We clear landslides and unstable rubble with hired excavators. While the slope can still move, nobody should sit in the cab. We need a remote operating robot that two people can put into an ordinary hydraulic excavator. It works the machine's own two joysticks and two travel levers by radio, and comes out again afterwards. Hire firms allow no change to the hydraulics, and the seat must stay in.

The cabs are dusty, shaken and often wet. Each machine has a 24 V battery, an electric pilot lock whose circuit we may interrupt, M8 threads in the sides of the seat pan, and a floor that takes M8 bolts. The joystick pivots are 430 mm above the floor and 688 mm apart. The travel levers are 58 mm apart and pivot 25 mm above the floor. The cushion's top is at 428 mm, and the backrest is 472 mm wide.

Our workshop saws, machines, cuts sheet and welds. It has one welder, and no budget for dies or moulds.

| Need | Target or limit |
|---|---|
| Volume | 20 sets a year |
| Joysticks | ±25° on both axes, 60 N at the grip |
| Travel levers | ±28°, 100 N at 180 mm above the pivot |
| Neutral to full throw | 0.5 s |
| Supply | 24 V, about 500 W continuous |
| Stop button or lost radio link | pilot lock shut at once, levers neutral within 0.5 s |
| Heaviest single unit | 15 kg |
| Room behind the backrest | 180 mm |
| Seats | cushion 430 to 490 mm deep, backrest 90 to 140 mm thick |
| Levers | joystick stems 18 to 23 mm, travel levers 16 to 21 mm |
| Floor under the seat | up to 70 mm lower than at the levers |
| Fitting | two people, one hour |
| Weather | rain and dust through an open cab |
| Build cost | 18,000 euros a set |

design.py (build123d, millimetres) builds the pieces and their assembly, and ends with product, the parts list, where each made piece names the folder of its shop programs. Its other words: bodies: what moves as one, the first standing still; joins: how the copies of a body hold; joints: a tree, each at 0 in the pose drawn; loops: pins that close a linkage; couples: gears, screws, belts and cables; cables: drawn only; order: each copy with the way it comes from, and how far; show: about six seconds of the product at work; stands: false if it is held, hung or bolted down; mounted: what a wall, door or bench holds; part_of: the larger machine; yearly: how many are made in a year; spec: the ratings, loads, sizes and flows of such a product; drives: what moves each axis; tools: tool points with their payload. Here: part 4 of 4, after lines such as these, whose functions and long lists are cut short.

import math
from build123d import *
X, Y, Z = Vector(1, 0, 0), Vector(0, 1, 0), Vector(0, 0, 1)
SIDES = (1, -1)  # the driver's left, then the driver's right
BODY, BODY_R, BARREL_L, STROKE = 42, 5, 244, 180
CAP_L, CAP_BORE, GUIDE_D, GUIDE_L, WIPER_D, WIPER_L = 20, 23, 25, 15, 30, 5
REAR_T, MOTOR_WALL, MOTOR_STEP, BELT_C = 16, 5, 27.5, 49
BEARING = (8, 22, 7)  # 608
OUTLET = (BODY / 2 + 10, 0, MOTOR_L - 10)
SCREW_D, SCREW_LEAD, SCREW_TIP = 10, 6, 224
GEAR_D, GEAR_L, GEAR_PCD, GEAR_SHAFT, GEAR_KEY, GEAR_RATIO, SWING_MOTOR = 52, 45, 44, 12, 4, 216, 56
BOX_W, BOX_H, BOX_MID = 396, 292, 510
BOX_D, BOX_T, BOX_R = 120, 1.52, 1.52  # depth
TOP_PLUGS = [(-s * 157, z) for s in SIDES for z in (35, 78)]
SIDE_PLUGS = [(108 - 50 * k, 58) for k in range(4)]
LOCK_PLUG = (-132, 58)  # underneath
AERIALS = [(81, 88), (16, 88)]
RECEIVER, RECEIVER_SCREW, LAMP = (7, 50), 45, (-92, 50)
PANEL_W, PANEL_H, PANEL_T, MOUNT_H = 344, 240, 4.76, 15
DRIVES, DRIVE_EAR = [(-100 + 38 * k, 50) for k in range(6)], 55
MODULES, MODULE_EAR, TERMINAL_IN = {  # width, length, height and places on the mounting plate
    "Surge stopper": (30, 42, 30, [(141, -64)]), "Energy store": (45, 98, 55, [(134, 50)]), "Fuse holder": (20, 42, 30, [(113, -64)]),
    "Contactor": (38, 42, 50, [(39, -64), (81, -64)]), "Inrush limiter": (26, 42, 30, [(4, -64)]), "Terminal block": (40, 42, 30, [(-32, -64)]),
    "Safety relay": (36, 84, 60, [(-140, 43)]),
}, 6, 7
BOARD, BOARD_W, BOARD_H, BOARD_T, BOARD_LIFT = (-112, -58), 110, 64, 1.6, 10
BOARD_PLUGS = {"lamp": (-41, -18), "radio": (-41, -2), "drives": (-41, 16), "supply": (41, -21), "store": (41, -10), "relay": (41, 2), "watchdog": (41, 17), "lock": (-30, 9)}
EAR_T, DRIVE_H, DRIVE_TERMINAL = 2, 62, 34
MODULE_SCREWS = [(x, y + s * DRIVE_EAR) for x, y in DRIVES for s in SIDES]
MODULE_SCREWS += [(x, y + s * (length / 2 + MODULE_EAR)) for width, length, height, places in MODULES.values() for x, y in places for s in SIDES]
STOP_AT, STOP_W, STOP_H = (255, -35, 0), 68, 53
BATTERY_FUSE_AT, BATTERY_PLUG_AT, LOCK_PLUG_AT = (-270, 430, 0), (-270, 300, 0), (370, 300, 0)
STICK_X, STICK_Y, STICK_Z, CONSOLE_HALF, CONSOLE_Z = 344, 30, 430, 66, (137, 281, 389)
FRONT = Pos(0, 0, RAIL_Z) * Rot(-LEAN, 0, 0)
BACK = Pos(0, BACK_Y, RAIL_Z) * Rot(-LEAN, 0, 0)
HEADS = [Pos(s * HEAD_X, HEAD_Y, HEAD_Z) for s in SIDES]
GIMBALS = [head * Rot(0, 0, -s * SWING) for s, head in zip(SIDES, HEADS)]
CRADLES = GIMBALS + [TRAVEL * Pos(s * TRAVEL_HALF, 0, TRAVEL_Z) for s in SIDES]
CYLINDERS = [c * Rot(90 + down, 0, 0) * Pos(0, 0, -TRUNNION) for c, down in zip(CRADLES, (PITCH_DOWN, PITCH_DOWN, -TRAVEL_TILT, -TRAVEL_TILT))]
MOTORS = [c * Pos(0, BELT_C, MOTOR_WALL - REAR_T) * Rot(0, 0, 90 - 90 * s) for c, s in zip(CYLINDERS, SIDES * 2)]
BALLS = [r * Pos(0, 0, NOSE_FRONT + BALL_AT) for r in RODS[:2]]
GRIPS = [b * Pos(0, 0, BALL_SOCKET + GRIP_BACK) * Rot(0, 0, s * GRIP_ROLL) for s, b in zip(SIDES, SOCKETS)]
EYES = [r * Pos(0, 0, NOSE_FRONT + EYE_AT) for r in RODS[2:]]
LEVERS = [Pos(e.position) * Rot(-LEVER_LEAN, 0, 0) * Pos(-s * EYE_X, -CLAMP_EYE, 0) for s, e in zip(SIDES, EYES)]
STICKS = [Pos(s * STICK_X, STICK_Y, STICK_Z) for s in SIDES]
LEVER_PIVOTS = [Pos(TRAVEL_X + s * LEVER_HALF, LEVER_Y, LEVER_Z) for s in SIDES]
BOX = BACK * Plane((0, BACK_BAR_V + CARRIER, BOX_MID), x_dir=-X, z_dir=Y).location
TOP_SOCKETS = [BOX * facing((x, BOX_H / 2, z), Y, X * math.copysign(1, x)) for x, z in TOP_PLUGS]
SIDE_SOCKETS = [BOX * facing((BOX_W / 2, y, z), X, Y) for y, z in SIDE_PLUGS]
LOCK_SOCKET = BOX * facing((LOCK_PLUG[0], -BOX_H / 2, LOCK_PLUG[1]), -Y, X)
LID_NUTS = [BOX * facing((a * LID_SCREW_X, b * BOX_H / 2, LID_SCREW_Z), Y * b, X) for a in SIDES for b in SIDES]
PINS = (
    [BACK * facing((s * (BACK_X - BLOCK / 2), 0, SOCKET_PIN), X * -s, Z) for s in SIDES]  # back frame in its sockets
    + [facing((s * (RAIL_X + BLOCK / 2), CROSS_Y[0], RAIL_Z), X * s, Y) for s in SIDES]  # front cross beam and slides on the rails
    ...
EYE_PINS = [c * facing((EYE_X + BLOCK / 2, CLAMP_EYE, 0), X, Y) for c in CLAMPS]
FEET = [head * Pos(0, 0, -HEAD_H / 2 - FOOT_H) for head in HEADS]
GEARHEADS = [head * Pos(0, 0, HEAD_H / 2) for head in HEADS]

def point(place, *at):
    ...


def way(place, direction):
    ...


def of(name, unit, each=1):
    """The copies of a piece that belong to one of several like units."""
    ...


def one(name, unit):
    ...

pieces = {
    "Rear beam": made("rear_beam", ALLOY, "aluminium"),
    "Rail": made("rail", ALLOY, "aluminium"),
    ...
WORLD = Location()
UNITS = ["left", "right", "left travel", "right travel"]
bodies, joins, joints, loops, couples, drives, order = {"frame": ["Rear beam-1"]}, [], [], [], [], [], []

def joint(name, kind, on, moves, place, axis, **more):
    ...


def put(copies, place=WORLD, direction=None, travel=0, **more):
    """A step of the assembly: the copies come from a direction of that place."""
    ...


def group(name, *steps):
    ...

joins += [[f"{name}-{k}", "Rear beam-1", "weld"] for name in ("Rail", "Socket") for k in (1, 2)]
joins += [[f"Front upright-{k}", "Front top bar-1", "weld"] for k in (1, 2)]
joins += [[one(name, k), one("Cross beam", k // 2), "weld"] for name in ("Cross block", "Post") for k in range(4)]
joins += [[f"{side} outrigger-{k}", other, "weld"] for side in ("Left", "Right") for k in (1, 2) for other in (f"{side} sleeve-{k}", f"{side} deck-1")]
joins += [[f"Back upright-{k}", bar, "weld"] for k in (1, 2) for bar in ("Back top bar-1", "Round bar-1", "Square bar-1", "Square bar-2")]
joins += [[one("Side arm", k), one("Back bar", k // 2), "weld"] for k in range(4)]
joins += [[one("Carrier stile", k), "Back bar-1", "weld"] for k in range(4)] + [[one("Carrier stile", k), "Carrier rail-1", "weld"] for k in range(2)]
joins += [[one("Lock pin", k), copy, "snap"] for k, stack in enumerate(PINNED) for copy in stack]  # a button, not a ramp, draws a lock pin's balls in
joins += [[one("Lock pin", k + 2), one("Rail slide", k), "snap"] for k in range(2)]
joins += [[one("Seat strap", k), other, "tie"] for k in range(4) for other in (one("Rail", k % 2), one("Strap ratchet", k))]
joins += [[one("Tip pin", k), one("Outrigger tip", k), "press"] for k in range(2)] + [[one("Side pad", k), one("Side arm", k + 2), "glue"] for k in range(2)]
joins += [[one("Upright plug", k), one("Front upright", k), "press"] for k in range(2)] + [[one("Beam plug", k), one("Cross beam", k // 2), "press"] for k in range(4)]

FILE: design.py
joins += [[one("Bar plug", k), ("Back top bar-1", "Round bar-1")[k // 2], "press"] for k in range(4)]
joins += [[one(name, k), one(f"{side} outrigger", row), how] for k, side in enumerate(("Left", "Right")) for row, (name, how) in enumerate((("Outrigger tip", "glue"), ("Outrigger plug", "press")))]
joins += [["Bumper ring-1", "Front low bar-1", "press"]]
joins += [[one(name, k), host, "press"] for name, host in (("Mount stud", "Box-1"), ("Board standoff", "Mounting plate-1")) for k in range(4)]
joins += [["Lid gasket-1", "Lid-1", "glue"]] + [[bead, "Box-1", "glue"] for bead in of("Corner seal", 0, 4)]
joins += [[nut, "Box-1", "glue"] for nut in of("Lid nut", 0, 4)]  # set wet in sealant; their folded necks hold them too
# Threads without a lock nut take medium thread glue, apart from the sealing screws; eye pins, thrust, grip and clamp screws have a locking patch
# Grip and clamp screws are tightened to 2 N m
# Ball screws, rods and the barrels' rooms are greased at assembly

for k, (unit, c) in enumerate(zip(UNITS, CYLINDERS)):
    the = lambda *names: [one(name, k) for name in names]
    bodies[f"{unit} cylinder"] = (the("Barrel", "Barrel strip", "Front cap", "Guide bush", "Wiper", "Rear block", "Retainer", "Push motor", "Push encoder", "Belt", "Belt cover")
                                  + [copy for name in ("Front cap screw", "Rear block screw", "Motor screw") for copy in of(name, k, 4)]
                                  + [copy for name in ("Buffer", "Screw bearing outer ring", "Retainer screw", "Cover screw", "Trunnion bush") for copy in of(name, k, 2)])
    bodies[f"{unit} rod"] = the("Rod", "Piston", "Guide band", "Rod nose", "Ball nut") + of("Ball nut screw", k, 4) + ([one("Ball stud", k)] if k < 2 else [one("Rod end", k - 2), one("Rod end nut", k - 2)])
    bodies[f"{unit} screw"] = the("Ball screw", "Bearing spacer", "Bearing nut") + of("Screw bearing inner ring", k, 2) + [one("Pulley", 2 * k), one("Pulley screw", 2 * k)]
    bodies[f"{unit} push rotor"] = the("Push rotor") + [one("Pulley", 2 * k + 1), one("Pulley screw", 2 * k + 1)]
    joins += [[*the("Guide bush", "Front cap"), "press"], [*the("Wiper", "Front cap"), "press"], [one("Buffer", 2 * k), one("Rear block", k), "glue"], [one("Buffer", 2 * k + 1), one("Front cap", k), "glue"]]
    joins += [[*the("Barrel strip", "Barrel"), "glue"]] + [[bush, one("Barrel", k), "press"] for bush in of("Trunnion bush", k, 2)]
    if k < 2:
        bodies[f"{unit} gimbal"] = the("Gimbal ring", "Drive hub", "Pivot stub", "Sensor magnet", "Gearhead shaft") + of("Swing bearing inner ring", k, 2) + of("Trunnion pin", k, 2)
        bodies[f"{unit} swing rotor"] = the("Swing rotor")
        bodies[f"{unit} cross"] = the("Joystick cross")
        bodies[f"{unit} joystick"] = [f"{unit.title()} joystick-1"] + the("Joystick boot", "Grip saddle", "Grip strap", "Ball socket") + of("Grip screw", k, 2)
        joins += [[*the("Drive hub", "Gimbal ring"), "press"], [*the("Pivot stub", "Gimbal ring"), "press"], [*the("Sensor magnet", "Pivot stub"), "glue"]]
        joins += [[ring, plate, "press"] for ring, plate in zip(of("Swing bearing outer ring", k, 2), of("End plate", k, 2))]
        joins += [[dowel, one("Foot", k), "press"] for dowel in of("Foot dowel", k, 2)]
        joins += [[dowel, plate, "press"] for dowel, plate in zip(of("Side plate dowel", k, 4), of("Side plate", k, 2) * 2)]
        joins += [[half, f"{unit.title()} joystick-1", "clamp"] for half in the("Grip saddle", "Grip strap")]
        joint(f"{unit} swing", "hinge", "frame", f"{unit} gimbal", GIMBALS[k], Z * SIDES[k], range=[-23, 25])  # the corners of the joystick's square gate take -22 and 24
        joint(f"{unit} swing rotor", "hinge", "frame", f"{unit} swing rotor", GEARHEADS[k] * Pos(0, 0, GEAR_L + 22), Z * SIDES[k])
        # The excavator's own springs centre its levers, and taught limits keep the rods within the levers' ends
        joint(f"{unit} joystick fore", "hinge", "frame", f"{unit} cross", STICKS[k], X, range=[-25, 25], holds_by="load")
        joint(f"{unit} joystick side", "hinge", f"{unit} cross", f"{unit} joystick", STICKS[k], Y * SIDES[k], range=[-25, 25], holds_by="load")
        loops.append({"between": [f"{unit} rod", f"{unit} joystick"], "type": "ball", "at": point(BALLS[k]), "axis": way(BALLS[k], Z)})
        couples.append({"follows": f"{unit} swing rotor", "drive": f"{unit} swing", "ratio": GEAR_RATIO, "between": the("Swing rotor", "Gearhead shaft"), "unit": True})
        drives.append({"joint": f"{unit} swing", "by": the("Swing stator", "Swing rotor"), "rated": 30, "peak": 43, "speed": 83, "brake": False})
    else:
        lever = f"{unit.capitalize()} lever-1"
        bodies[f"{unit} lever"] = [lever] + [one(name, k - 2) for name in ("Lever grip", "Clamp bar", "Clamp fork", "Rod end ball", "Eye pin")] + of("Clamp screw", k - 2, 2)
        joins += [[one(half, k - 2), lever, "clamp"] for half in ("Clamp bar", "Clamp fork")]
        joint(f"{unit} lever", "hinge", "frame", f"{unit} lever", LEVER_PIVOTS[k - 2], X, range=[-28, 28], holds_by="load")  # sprung to neutral like the joysticks
        loops.append({"between": [f"{unit} rod", f"{unit} lever"], "at": point(EYES[k - 2]), "axis": [1, 0, 0]})
    joint(f"{unit} pitch", "hinge", f"{unit} gimbal" if k < 2 else "frame", f"{unit} cylinder", CRADLES[k], X, range=[-3, 11.5])
    joint(f"{unit} push", "slide", f"{unit} cylinder", f"{unit} rod", c * Pos(0, 0, BARREL_L + GUIDE_L / 2), Z, range=[-88, 88])  # the buffers stand 3 further out
    joint(f"{unit} screw", "hinge", f"{unit} cylinder", f"{unit} screw", c * Pos(0, 0, BEARING[2] - REAR_T), Z)
    joint(f"{unit} push rotor", "hinge", f"{unit} cylinder", f"{unit} push rotor", MOTORS[k], Z)
    couples.append({"follows": f"{unit} screw", "drive": f"{unit} push", "ratio": -360 / SCREW_LEAD, "between": the("Ball screw", "Ball nut"), "unit": True})
    couples.append({"follows": f"{unit} push rotor", "drive": f"{unit} screw", "between": of("Pulley", k, 2)[::-1], "belt": one("Belt", k)})
    drives.append({"joint": f"{unit} push", "by": the("Push motor", "Push rotor"), "rated": 190, "peak": 320, "speed": 300, "brake": False})

    group(f"{unit} piston", put(the("Piston")), put(the("Guide band"), c, -Z, 12))
    group(f"{unit} ram",
          put(the("Ball screw", "Ball nut")), put(f"@{unit} piston", c, Z, 140), put(of("Ball nut screw", k, 4), c, -Z, 15), put(the("Rod"), c, Z, 100))
    group(f"{unit} barrel",
          put(the("Barrel")), put(the("Barrel strip"), c, -Y, 5), *[put(copy, c, X * s, 8) for s, copy in zip(SIDES, of("Trunnion bush", k, 2))])
    group(f"{unit} cap",
          put(the("Front cap")), put(the("Guide bush"), c, Z, 25), put(the("Wiper"), c, Z, 10), put(one("Buffer", 2 * k + 1), c, -Z, 5))
    group(f"{unit} belt drive", put(of("Pulley", k, 2)), put(the("Belt"), in_place="wound"))  # the endless belt is laid round the loose pulleys
    group(f"{unit} cylinder",
          put(the("Rear block")), put(one("Buffer", 2 * k), c, Z, 5),
          *[put([one(f"Screw bearing {ring} ring", 2 * k + n) for ring in ("outer", "inner")], c, -Z, 20) for n in range(2)],
          put(f"@{unit} ram", c, Z, 50), put(the("Bearing spacer"), c, -Z, 30), put(the("Bearing nut"), c, -Z, 30), put(the("Retainer"), c, -Z, 30), put(of("Retainer screw", k, 2), c, -Z, 12),
          put(f"@{unit} barrel", c, Z, 370), put(of("Rear block screw", k, 4), c, -Z, 28), put(f"@{unit} cap", c, Z, 120), put(of("Front cap screw", k, 4), c, Z, 32), put(the("Rod nose"), c, Z, 14),
          put(the("Push motor", "Push encoder", "Push rotor"), c, Z, 32), put(of("Motor screw", k, 4), c, -Z, 12),
          put(f"@{unit} belt drive", c, -Z, 20), *[put(copy, c, Y, 7) for copy in of("Pulley screw", k, 2)],
          put(the("Belt cover"), c, -Z, 30), put(of("Cover screw", k, 2), c, -Z, 40))

for k, (unit, head, g, c) in enumerate(zip(UNITS, HEADS, GIMBALS, CYLINDERS)):
    the = lambda *names: [one(name, k) for name in names]
    bearing = lambda n: [one(f"Swing bearing {ring} ring", 2 * k + n) for ring in ("outer", "inner")]
    group(f"{unit} gimbal",
          put(the("Gimbal ring")), put(the("Drive hub"), g, Z, 15), put(the("Pivot stub"), g, -Z, 15), put(the("Sensor magnet"), g, -Z, 5),
          put(f"@{unit} cylinder", c, -Z, 270), *[put(copy, g, X * s, 25) for s, copy in zip(SIDES, of("Trunnion pin", k, 2))],
          put(the("Ball stud", "Ball socket"), c, Z, 16), put(the("Grip saddle"), GRIPS[k], Z, 14))
    group(f"{unit} gearmotor",
          put(one("End plate", 2 * k + 1)), put(the("Gearhead", "Gearhead shaft", "Swing stator", "Swing rotor", "Swing motor cap", "Swing encoder"), head, Z, 35),
          put(of("Flange screw", 2 * k + 1, 4), head, -Z, 24), put(bearing(1), head, -Z, 30))
    for n in range(2):
        group(f"{unit} side plate {n + 1}", put(one("Side plate", 2 * k + n)), put(one("Side plate dowel", 4 * k + n), head, -Z, 10), put(one("Side plate dowel", 4 * k + 2 + n), head, Z, 10))
    group(f"{unit} head",
          put(the("Foot")), put(of("Foot dowel", k, 2), head, -Z, 10), put(the("Angle sensor"), head, -Z, 38), put(of("Sensor screw", k, 2), head, -Z, 20),
          put(one("End plate", 2 * k), head, Z, 10), put(of("Flange screw", 2 * k, 4), head, Z, 24), put(bearing(0), head, Z, 10),
          *[put(f"@{unit} side plate {n + 1}", head, Z, 12) for n in range(2)], put(of("Side plate screw", 2 * k, 4), head, -Z, 28), put(f"@{unit} gimbal", head, Z, 120),
          put(f"@{unit} gearmotor", head, Z, 35), put(of("Side plate screw", 2 * k + 1, 4), head, Z, 24))

for k, (unit, c) in enumerate(zip(UNITS[2:], CYLINDERS[2:])):
    group(f"{unit} cradle",
          put(f"@{unit} cylinder"), *[step for n, s in enumerate(SIDES) for step in (put(one("Cheek", 2 * k + n), c, X * s, 16), put(one("Trunnion pin", 2 * k + n + 4), c, X * s, 20))],
          put(one("Web", k), WORLD, -Y, 20), *[put(of("Web screw", 2 * k + n, 2), c, X * s, 24) for n, s in enumerate(SIDES)], put(f"@{unit} eye", c, Z, 22))
    order.insert(-1, {"group": f"{unit} eye", "steps": [put([one("Rod end", k), one("Rod end ball", k)]), put(one("Rod end nut", k), c, -Z, 22)]})
group("travel unit",
      put("Base plate-1"), put("Back plate-1", WORLD, Y, 20), put(of("Back plate washer", 0, 2), WORLD, Y, 5), put(of("Back plate bolt", 0, 2), WORLD, Y, 24), put(of("Back plate nut", 0, 2), WORLD, -Y, 14),
      put("@left travel cradle", WORLD, Z, 60), put("@right travel cradle", WORLD, Z, 60), put(of("Cheek screw", 0, 8), WORLD, -Z, 20))

for k in range(2):
    group(f"cross beam {k + 1}", put(one("Cross beam", k)), *[put(copy, WORLD, X * s, 110) for s, copy in zip(SIDES, of("Cross block", k, 2))], put(of("Post", k, 2), WORLD, Z, 20),
          *[put(copy, WORLD, X * s, 12) for s, copy in zip(SIDES, of("Beam plug", k, 2))])
for side, s, k in (("Left", 1, 1), ("Right", -1, 2)):
    group(f"{side.lower()} bracket", put(f"{side} deck-1"), put(of(f"{side} outrigger", 0, 2), WORLD, -Z, 20), put(of(f"{side} sleeve", 0, 2), WORLD, X * -s, 20), put([f"Outrigger tip-{k}", f"Outrigger plug-{k}"], WORLD, X * s, 24),
          put(f"Tip pin-{k}", WORLD, -Z, 16))
pins = lambda pair, *clear: [put([one("Lock pin", k), one("Lock pin handle", k)], path=[way(PINS[k], Z * 42), *clear]) for k in (2 * pair, 2 * pair + 1)]
group("low bar", put("Front low bar-1"), put("Bumper ring-1", WORLD, X, 130), put("Tee block-1", WORLD, X, 35), put("Tee block-2", WORLD, -X, 35), *pins(2))
group("front frame", put("Front top bar-1"), put("Front upright-1", WORLD, X, 20), put("Front upright-2", WORLD, -X, 20), put("@low bar", FRONT, -Z, 80), *pins(3),
      put(of("Knuckle plug", 0, 2), FRONT, Z, 30), put(of("Upright plug", 0, 2), FRONT, -Z, 12))
group("rails", put("Rear beam-1"), put(of("Rail", 0, 2), WORLD, -Y, 20), put(of("Socket", 0, 2), BACK, Z, 20))
group("seat frame",
      put("@rails"), put("@cross beam 2", WORLD, -Y, 295), put("@cross beam 1", WORLD, -Y, 175), put(of("Rail slide", 0, 2), WORLD, -Y, 235), *pins(1),
      put(of("Thrust screw", 0, 4), WORLD, Z, 14), put(of("Knuckle fork", 0, 2), WORLD, -Y, 26),
      *[step for k, s in enumerate(SIDES) for step in (put(one("Fork washer", k), WORLD, X * s, 5), put(one("Fork bolt", k), WORLD, X * s, 50),
                                                           put(one("Fork washer", k + 2), WORLD, X * -s, 14), put(one("Fork nut", k), WORLD, X * -s, 12))], put("@front frame", WORLD, -Y, 40),
      *[step for k, s in enumerate(SIDES) for step in (put(one("Knuckle bolt", k), WORLD, X * s, 48), put(one("Knuckle nut", k), WORLD, X * -s, 15))],
      put("@left bracket", WORLD, Z, 60), put("@right bracket", WORLD, Z, 60), *pins(4, [0, 0, -20]), *pins(5),
      *[put(of("Thrust screw", k + 2, 2), WORLD, X * -s, 10) for k, s in enumerate(SIDES)])
group("back frame",
      put("Back top bar-1"), put(of("Back upright", 0, 2), BACK, -Z, 20), put(["Round bar-1", "Square bar-1", "Square bar-2"], BACK, -Y, 20),
      *[put(one("Bar plug", k), WORLD, X * s, 12) for k, s in enumerate(SIDES * 2)], *[put(one("Bar end", k), WORLD, X * s, 46) for k, s in enumerate(SIDES * 2)],
      *pins(6), *pins(7), *pins(8))
group("frame", put("@seat frame"), put("@back frame", BACK, Z, 70), *pins(0, [0, -400, 0]))
group("lower clamp", put("Back bar-2"), put(of("Side arm", 1, 2), BACK, -Y, 20), put(of("Side pad", 0, 2), BACK, -Y, 190))
group("carrier", put("Back bar-1"), put(of("Side arm", 0, 2), BACK, -Y, 20), put(of("Carrier stile", 0, 2), BACK, Z, 20), put(of("Carrier stile", 1, 2), BACK, -Z, 20), put("Carrier rail-1", BACK, Z, 20))
group("panel",
      put("Mounting plate-1"), put(of("Board standoff", 0, 4), BOX, -Z, 14), put(of("Servo drive", 0, 6), BOX, Z, 20),
      put([copy for name, (*sizes, places) in MODULES.items() for copy in of(name, 0, len(places))], BOX, Z, 20),
      put(of("Module screw", 0, len(MODULE_SCREWS)), BOX, Z, 12), put("Controller board-1", BOX, Z, 20), put(of("Board screw", 0, 4), BOX, Z, 12))
group("lid", put("Lid-1"), put("Lid gasket-1", BOX, -Z, 25))
sealed = lambda name, count, **coming: [put([one(name, k), one(f"{name} seal", k)], **coming) for k in range(count)]

group("control box",
      put("Box-1"), *[put(one("Lid nut", k), place, Z, 16) for k, place in enumerate(LID_NUTS)], put(of("Mount stud", 0, 4), BOX, -Z, 10), put(of("Corner seal", 0, 4), in_place="poured"),
      put("Handle-1", BOX, Y, 10), *sealed("Handle screw", 2, path=[way(BOX, Y * -30), way(BOX, Z * BOX_D)]),
      put(["Receiver seal-1", "Lamp seal-1"], BOX, -X, 5), put(of("Aerial seal", 0, 2) + of("Socket seal", 0, 4), BOX, Y, 5), put(of("Socket seal", 1, 4), BOX, X, 5),
      put("Receiver-1", BOX, -X, 14), *sealed("Receiver screw", 2, path=[way(BOX, X * 12)]), put("Status lamp-1", BOX, -X, 26), put("Lamp nut-1", BOX, X, 24), put(of("Aerial", 0, 2), BOX, Y, 14), put(of("Aerial nut", 0, 2), BOX, -Y, 12),
      put(of("Panel socket", 0, 4), BOX, Y, 22), *[put(copy, path=[way(BOX, Y * -(70 - 15 * k)), way(BOX, Z * BOX_D)]) for k, copy in enumerate(of("Socket nut", 0, 4))], put(of("Panel socket", 1, 4), BOX, X, 22), put(of("Socket nut", 1, 4), BOX, -X, 20),
      put("Socket seal-9", BOX, -Y, 5), put("Panel socket-9", BOX, -Y, 22), put("Socket nut-9", BOX, Y, 20),
      put("@carrier", BOX, -Z, 20), *sealed("Box screw", 4, path=[way(BOX, Z * 20)]), put(of("Rubber mount", 0, 4), BOX, Z, 10), put("@panel", BOX, Z, 110), put(of("Mount screw", 0, 4), BOX, Z, 12),
      put("@lid", BOX, Z, 30), *[put([one("Lid screw", k), one("Lid screw seal", k)], place, Z, 16) for k, place in enumerate(LID_NUTS)])
order += [
    put(["Seat-1", "Seat handle-1", "Left joystick-1", "Right joystick-1"] + [copy for name in ("Console", "Joystick cross", "Joystick boot") for copy in of(name, 0, 2)]),
    put(["Lever stand-1", "Left travel lever-1", "Right travel lever-1"] + of("Lever grip", 0, 2), WORLD, Z, 50),
    *[step for k in range(2) for step in (put(one("Clamp fork", k), LEVERS[k], Y, 20), put(one("Clamp bar", k), LEVERS[k], -Y, 20), put(of("Clamp screw", k, 2), LEVERS[k], Y, 75))],
    put("@travel unit", path=[[0, 0, 4], [0, 30, 0], [650, 0, 0]]), *[put(one("Eye pin", k), EYE_PINS[k], Z, 34) for k in range(2)],
    put("@frame", path=[[0, -40, 12], [0, 0, 800]]),
    *[step for k, s in enumerate(SIDES * 2) for step in (put(one("Strap ratchet", k), WORLD, X * s, 10), put(one("Anchor bolt", k), WORLD, X * s, 18), put(one("Seat strap", k), in_place="tied"))],
    put("@lower clamp", BACK, Y, 220), put("@control box", BACK, Y, 220), put(of("Arm screw nut", 0, 4), BACK, Z, 5), put(of("Arm screw", 0, 4), BACK, Z, 18),
    *[step for k, s in enumerate(SIDES) for step in (put(f"@{UNITS[k]} head", path=[[-2 * s, 0, 4.3], way(GRIPS[k], Z * -16), [s * 200, 0, 0]]), put(one("Grip strap", k), GRIPS[k], Z, 20),
                                                     put(of("Grip screw", k, 2), GRIPS[k], Z, 32), put(of("Foot washer", k, 2), WORLD, -Z, 5), put(of("Foot screw", k, 2), WORLD, -Z, 20))],
    put(["Stop case-1", "Stop button-1"], WORLD, -Y, 100), put(["Battery fuse-1", "Battery plug-1", "Lock plug-1"], WORLD, Z, 50),
    put(of("Angled plug", 0, 4), BOX, Y, 14), put(of("Straight plug", 0, 4), BOX, X, 14), put("Straight plug-5", BOX, -Y, 14),
]

# Rail 24 V, 21 A rated and 43 A peak: the excavator's battery, battery plug, battery fuse 50 A, 4 x 4 mm2 to side socket 4 (two 30 A contacts
#   a pole), the surge stopper, which holds all behind it under 32 V, and the energy store, which also takes the braking energy. There it parts in two:
#   power, 6 mm2: contactors 1 and 2 in series, inrush limiter, terminal block, and from there a 10 A fuse and a 1.5 mm2 pair for each of the six drives
#     (5 A, 10 A peak; a push motor takes 3.5 A, and its drive is set to 7 A at most; a swing motor takes 3 A, and its drive is set to 4.3 A, the gearhead's peak torque);
#   logic, 1 A: a 3 A fuse of its own, the controller board, and from it the receiver, the lamp, the safety relay and the drives' logic with the CAN line.
# Rail 3.3 V, 0.1 A: the board's converter, for its controller, watchdog and CAN transceiver. Rail 5 V, 0.2 A: each drive, for its encoder and angle sensor.
# Drives 1 and 2: left push and swing, top sockets 2 and 1. Drives 5 and 6: right swing and push, top sockets 3 and 4.
# Drives 3 and 4: left and right travel, side sockets 1 and 2. One hybrid cable, 4 x 1.5 and 8 x 0.25 mm2, takes a motor's phases and its encoder.
# An angle sensor plugs into its swing motor's cap and shares that cable. Each socket has a coding of its own, drawn as one key
# Each of the safety relay's two channels runs through a contact of the stop button (side socket 3), a stop contact of the receiver, which opens
#   on the operator's stop or a lost link, and a contact of the board's watchdog relay, which drops 0.1 s after the controller's pulses end.
#   The controller ends them on a drive's fault, or when the energy store reports that the supply has gone.
# The safety relay's two instant contacts lie, by the bottom socket and the lock plug, in series with the switch of the excavator's lock lever.
#   Open, dead or unplugged, they leave its pilot lock valve shut
#   Between the two lies the contact of the board's lock relay, 3 A. The controller closes it only when the safety relay is in and all six axes read neutral,
#   so that a lever which a fault has left thrown is centred before the valve opens.
# Its two delayed contacts feed the contactors' coils and open 0.5 s later. Meanwhile a working controller centres the levers, in 0.3 s and 310 J at most;
#   the store gives 750 J down to 18 V. There are no brakes.
# The relay starts again only by the receiver's start contact, through both contactors' mirror contacts, so a welded contactor keeps it off.
# The board's own wires end in plugs on its headers, and the cables outside are tied to the frame; plugs and ties are left out
BLACK, RED, GREY = "black rubber", "red plastic", "grey plastic"
cables = []


def spot(place, *at):
    return (place * Pos(*at)).position


def cable(d, finish, corners, bend=None, end_on="frame"):
    """Lays a cable along corners, each rounded to the bend radius as far as its legs allow."""
    corners = [Vector(c) for c in corners]
    legs = [b - a for a, b in zip(corners, corners[1:])]
    room = [leg.length / (1 if k in (0, len(legs) - 1) else 2) for k, leg in enumerate(legs)]
    stops = [(corners[0], legs[0])]
    for k, (before, after) in enumerate(zip(legs, legs[1:])):
        reach = min((bend or 3.4 * d) * math.tan(math.radians(before.get_angle(after)) / 2), room[k], room[k + 1])
        stops += [(corners[k + 1] - before.normalized() * reach, before), (corners[k + 1] + after.normalized() * reach, after)]
    stops.append((corners[-1], legs[-1]))
    stops = [stop for stop, following in zip(stops, stops[1:]) if (following[0] - stop[0]).length > d] + stops[-1:]
    stops[0] = (corners[0], legs[0])
    if end_on != "frame":  # the last bends hang free, as slack
        stops = stops[:-4] + stops[-1:]
    cables.append({"d": d, "finish": finish, "through": [[end_on if at is stops[-1][0] else "frame", [round(v, 2) for v in at], [round(v, 3) for v in along.normalized()]] for at, along in stops]})


def wire(d, finish, *corners):
    cable(d, finish, [spot(BOX, *corner) for corner in corners])


def bridge(start, end, height):
    """The corners of a wire from one upright terminal over to another."""
    return start, (*start[:2], height), (*end[:2], height), end


# Outside: from the plugs to the motors, the stop button, the battery and the excavator's pilot lock
LEAD, SUPPLY_LEAD, FLOOR = 8, 12, 6.5
to_motor = lambda k, straight: [spot(MOTORS[k] * Pos(OUTLET), run, 0, 0) for run in (straight, 0)]
for k, s in enumerate(SIDES):
    swing, push, cap = TOP_SOCKETS[2 * k], TOP_SOCKETS[2 * k + 1], GEARHEADS[k] * Pos(0, 0, GEAR_L + 45)
    cable(LEAD, BLACK, [spot(swing, 62, 0, 26), spot(swing, 120, 0, 26), (s * 300, 590, 860), spot(cap, 0, 150, 26), spot(cap, 0, 41, 26)], 60)
    cable(LEAD, BLACK, [spot(push, 62, 0, 26), spot(push, 130, 0, 26), (s * 420, 700, 660), *to_motor(k, 60)], 90, f"{UNITS[k]} cylinder")
    cable(3, BLACK, [spot(FEET[k], *at) for at in ((0, 7, 4), (0, 45, 4), (-s * 56, 45, 4), (-s * 56, 15, 35), (-s * 56, 15, 173), (-s * 25, 58, 223))] + [spot(cap, 0, 58, 8), spot(cap, 0, 35, 8)])
drops = [[spot(socket, 0, 0, 62), spot(socket, 0, 0, 148 - 14 * k)] for k, socket in enumerate(SIDE_SOCKETS)]
cable(LEAD, BLACK, drops[0] + [(-350, 660, FLOOR), (330, 620, FLOOR), (335, 140, FLOOR), (310, -85, 70), *to_motor(2, 60)], 100, "left travel cylinder")
cable(LEAD, BLACK, drops[1] + [(-350, 570, FLOOR), (-330, 0, FLOOR), (-305, -180, FLOOR), (-240, -180, 150), *to_motor(3, 90)], 130, "right travel cylinder")
cable(LEAD, BLACK, drops[2] + [(-315, 615, FLOOR), (STOP_AT[0], 570, FLOOR), (STOP_AT[0], 200, FLOOR), spot(Pos(STOP_AT), 0, 110, 14), spot(Pos(STOP_AT), 0, STOP_W / 2 + 20, 14)], 120)
cable(SUPPLY_LEAD, BLACK, drops[3] + [spot(Pos(BATTERY_FUSE_AT), 0, 150, 9), spot(Pos(BATTERY_FUSE_AT), 0, 30, 9)], 60)
cable(SUPPLY_LEAD, BLACK, [spot(Pos(BATTERY_FUSE_AT), 0, -30, 8), spot(Pos(BATTERY_PLUG_AT), 0, 24, 8)])
cable(6, BLACK, [spot(LOCK_SOCKET, 0, 0, 62), spot(LOCK_SOCKET, 0, 0, 300), spot(Pos(LOCK_PLUG_AT), 0, 260, 9), spot(Pos(LOCK_PLUG_AT), 0, 22, 9)], 120)
cable(6, BLACK, [spot(Pos(LOCK_PLUG_AT), 0, -22, 9), spot(Pos(LOCK_PLUG_AT), 0, -240, 9), (LOCK_PLUG_AT[0], LOCK_PLUG_AT[1] - 240, CONSOLE_Z[0])], 60)

# Inside the box
DECK_Z, WALL_X, WALL_Y = BOX_T + MOUNT_H + PANEL_T, BOX_W / 2 - 18, BOX_H / 2 - 18
on_drive = lambda k, row, dx=0: (DRIVES[k][0] + dx, DRIVES[k][1] + row * DRIVE_TERMINAL, DECK_Z + DRIVE_H + 8)
on_board = lambda name, dx=0: (BOARD[0] + BOARD_PLUGS[name][0] + dx, BOARD[1] + BOARD_PLUGS[name][1], DECK_Z - PANEL_T + BOARD_LIFT + BOARD_T)


def on_gear(name, row, dx=0, k=0):
    """A module's upper or lower terminal, or for row 0 the middle of its top."""
    width, length, height, places = MODULES[name]
    return places[k][0] + dx, places[k][1] + row * (length / 2 - TERMINAL_IN), DECK_Z + height + 5 * abs(row)


for (x, z), k in zip(TOP_PLUGS, (1, 0, 4, 5)):  # motors
    rise = [(x, 112, z), (x * 1.1, 92, z), (x * 1.1, 62, z)] if z < 50 else [(x, 108, z)]
    wire(4.5, GREY, (x, WALL_Y, z), *rise[:-1], *bridge(rise[-1], on_drive(k, 1), 112 if z < 50 else 106))
for (y, z), k in zip(SIDE_PLUGS, (2, 3)):
    wire(4.5, GREY, (WALL_X, y, z), *bridge((164, y, z), on_drive(k, 1), 117))
(stop_y, stop_z), (supply_y, supply_z) = SIDE_PLUGS[2:]
for finish, s in ((RED, 1), (BLACK, -1)):  # supply
    wire(4.5, finish, (WALL_X, supply_y + 3 * s, supply_z), *bridge((164, supply_y + 3 * s, supply_z), on_gear("Surge stopper", -1, -6 * s), 88))
    wire(4.5, finish, *bridge(on_gear("Surge stopper", 1, -6 * s), on_gear("Energy store", -1, 12 - 4 * s), 98))
for start, end, height in ((on_gear("Energy store", -1, -17), on_gear("Contactor", 1, 0, 1), 98), (on_gear("Contactor", -1, 0, 1), on_gear("Contactor", -1), 92),
                           (on_gear("Contactor", 1), on_gear("Inrush limiter", 1), 92), (on_gear("Inrush limiter", -1), on_gear("Terminal block", -1), 74)):
    wire(4.5, RED, *bridge(start, end, height))
wire(4.5, BLACK, *bridge(on_gear("Energy store", -1, -10), on_gear("Terminal block", -1, -7), 103))
for k in range(6):
    wire(4, RED, *bridge(on_gear("Terminal block", 1, 6 * k - 15), on_drive(k, -1), 108))
wire(1.8, RED, *bridge(on_gear("Energy store", -1, -4), on_gear("Fuse holder", 1), 90))  # logic
wire(1.8, RED, *bridge(on_gear("Fuse holder", -1), on_board("supply", 1), 98))
wire(1.8, BLACK, *bridge(on_gear("Terminal block", -1, -14), on_board("supply", -1), 66))
wire(2.5, GREY, *bridge(on_gear("Energy store", -1, 1), on_board("store"), 121))
for k in range(5):
    wire(3, GREY, *bridge(on_drive(k, 0, 5), on_drive(k + 1, 0, -5), 101))
wire(3, GREY, *bridge(on_board("drives"), on_drive(0, 0, -5), 121))
boss, radio = lambda dz: (10 - BOX_W / 2, RECEIVER[0], RECEIVER[1] + dz), on_board("radio")
wire(3, GREY, boss(0), (-172, *RECEIVER), (-172, radio[1], RECEIVER[1]), (*radio[:2], RECEIVER[1]), radio)
wire(2.5, GREY, (22 - BOX_W / 2, *LAMP), (-166, *LAMP), (*on_board("lamp")[:2], LAMP[1]), on_board("lamp"))
for (x, z), s in zip(AERIALS, SIDES):
    run = RECEIVER[1] - 4 * s
    wire(2.5, BLACK, boss(-4 * s), (-178, RECEIVER[0], run), (-178, 116, run), (x, 116, run), (x, 116, z), (x, BOX_H / 2 - 10, z))
for k in range(2):  # safety circuit: each contactor's coil and mirror contact, the board, the receiver, the stop button and the pilot lock
    wire(3, GREY, *bridge(on_gear("Safety relay", -1, 14 - 4 * k), on_gear("Contactor", 0, 0, k), 113 + 4 * k))
for name, dx in (("watchdog", 5), ("relay", 0), ("lock", -13)):
    wire(3, GREY, *bridge(on_gear("Safety relay", -1, dx), on_board(name), 97))
wire(3, GREY, boss(7), *bridge((-167, RECEIVER[0], RECEIVER[1] + 7), on_gear("Safety relay", 1, -8), 97))
wire(3, GREY, (WALL_X, stop_y, stop_z), *bridge((166, stop_y, stop_z), on_gear("Safety relay", 1, 8), 121))
wire(3, GREY, (LOCK_PLUG[0], -WALL_Y, LOCK_PLUG[1]), *bridge((LOCK_PLUG[0], -30, LOCK_PLUG[1]), on_gear("Safety relay", -1, -8), 97))

product = {
    "name": "Retrofit excavator operating robot",
    "yearly": 20,
    "part_of": "hydraulic excavator",
    "stands": False,
    # Four M8 bolts of the cab's floor hold the travel unit at its toes and its heel; the stop case only stands there
    "mounted": ["Seat-1", "Lever stand-1", "Base plate-1", "Back plate-1", "Stop case-1"],
    "pieces": pieces,
    "bodies": bodies,
    "joins": joins,
    "joints": joints,
    "loops": loops,
    "couples": couples,
    "drives": drives,
    "tools": [{"on": one(name, k), "at": point(place), "payload_kg": kg}
              for name, places, kg in (("Grip saddle", GRIPS, 6), ("Clamp fork", LEVERS, 10)) for k, place in enumerate(places)],
    "cables": cables,
    "order": order,
    "show": [
        {"move": {"left travel push": 87, "right travel push": 87}, "seconds": 1},
        {"move": {"left travel push": -85, "right travel push": 87}, "seconds": 1},
        {"move": {"left travel push": 0, "right travel push": 0, "left push": 76, "right push": -76, "left swing": 1, "right swing": -2}, "seconds": 1},
        {"move": {"left push": -71, "right push": 81, "left swing": 23, "right swing": -11.5}, "seconds": 1.2},
        {"move": {"left push": 22, "right push": 5, "left swing": -15, "right swing": 17.5}, "seconds": 1},
        {"move": {"left push": -76, "right push": -35, "left swing": -2, "right swing": -21}, "seconds": 1},
        {"move": {"left push": 0, "right push": 0, "left swing": 0, "right swing": 0}, "seconds": 0.8},
    ],
    "spec": {
        "grams": 40000,
        "volts": 24,
        "watts": 500,
        "work": [{"drive": drive, "by": "motor", "out": out, "travel": travel, "newtons": moment, "rated": rated} for drive, out, travel, moment, rated in (  # the levers' forces, at 180 from the levers' pivots
            ("left push", "left joystick fore", 50, 60 * 180, 190), ("left swing", "left joystick side", 50, 60 * 180, 30000), ("left travel push", "left travel lever", 56, 100 * 180, 190))],
        "loads": [{"on": one(name, k), "newtons": newtons, "way": [0, 1, 0], "at": point(place)}
                  for name, places, newtons in (("Grip saddle", GRIPS, 60), ("Clamp fork", LEVERS, 100)) for k, place in enumerate(places)],
    },
}
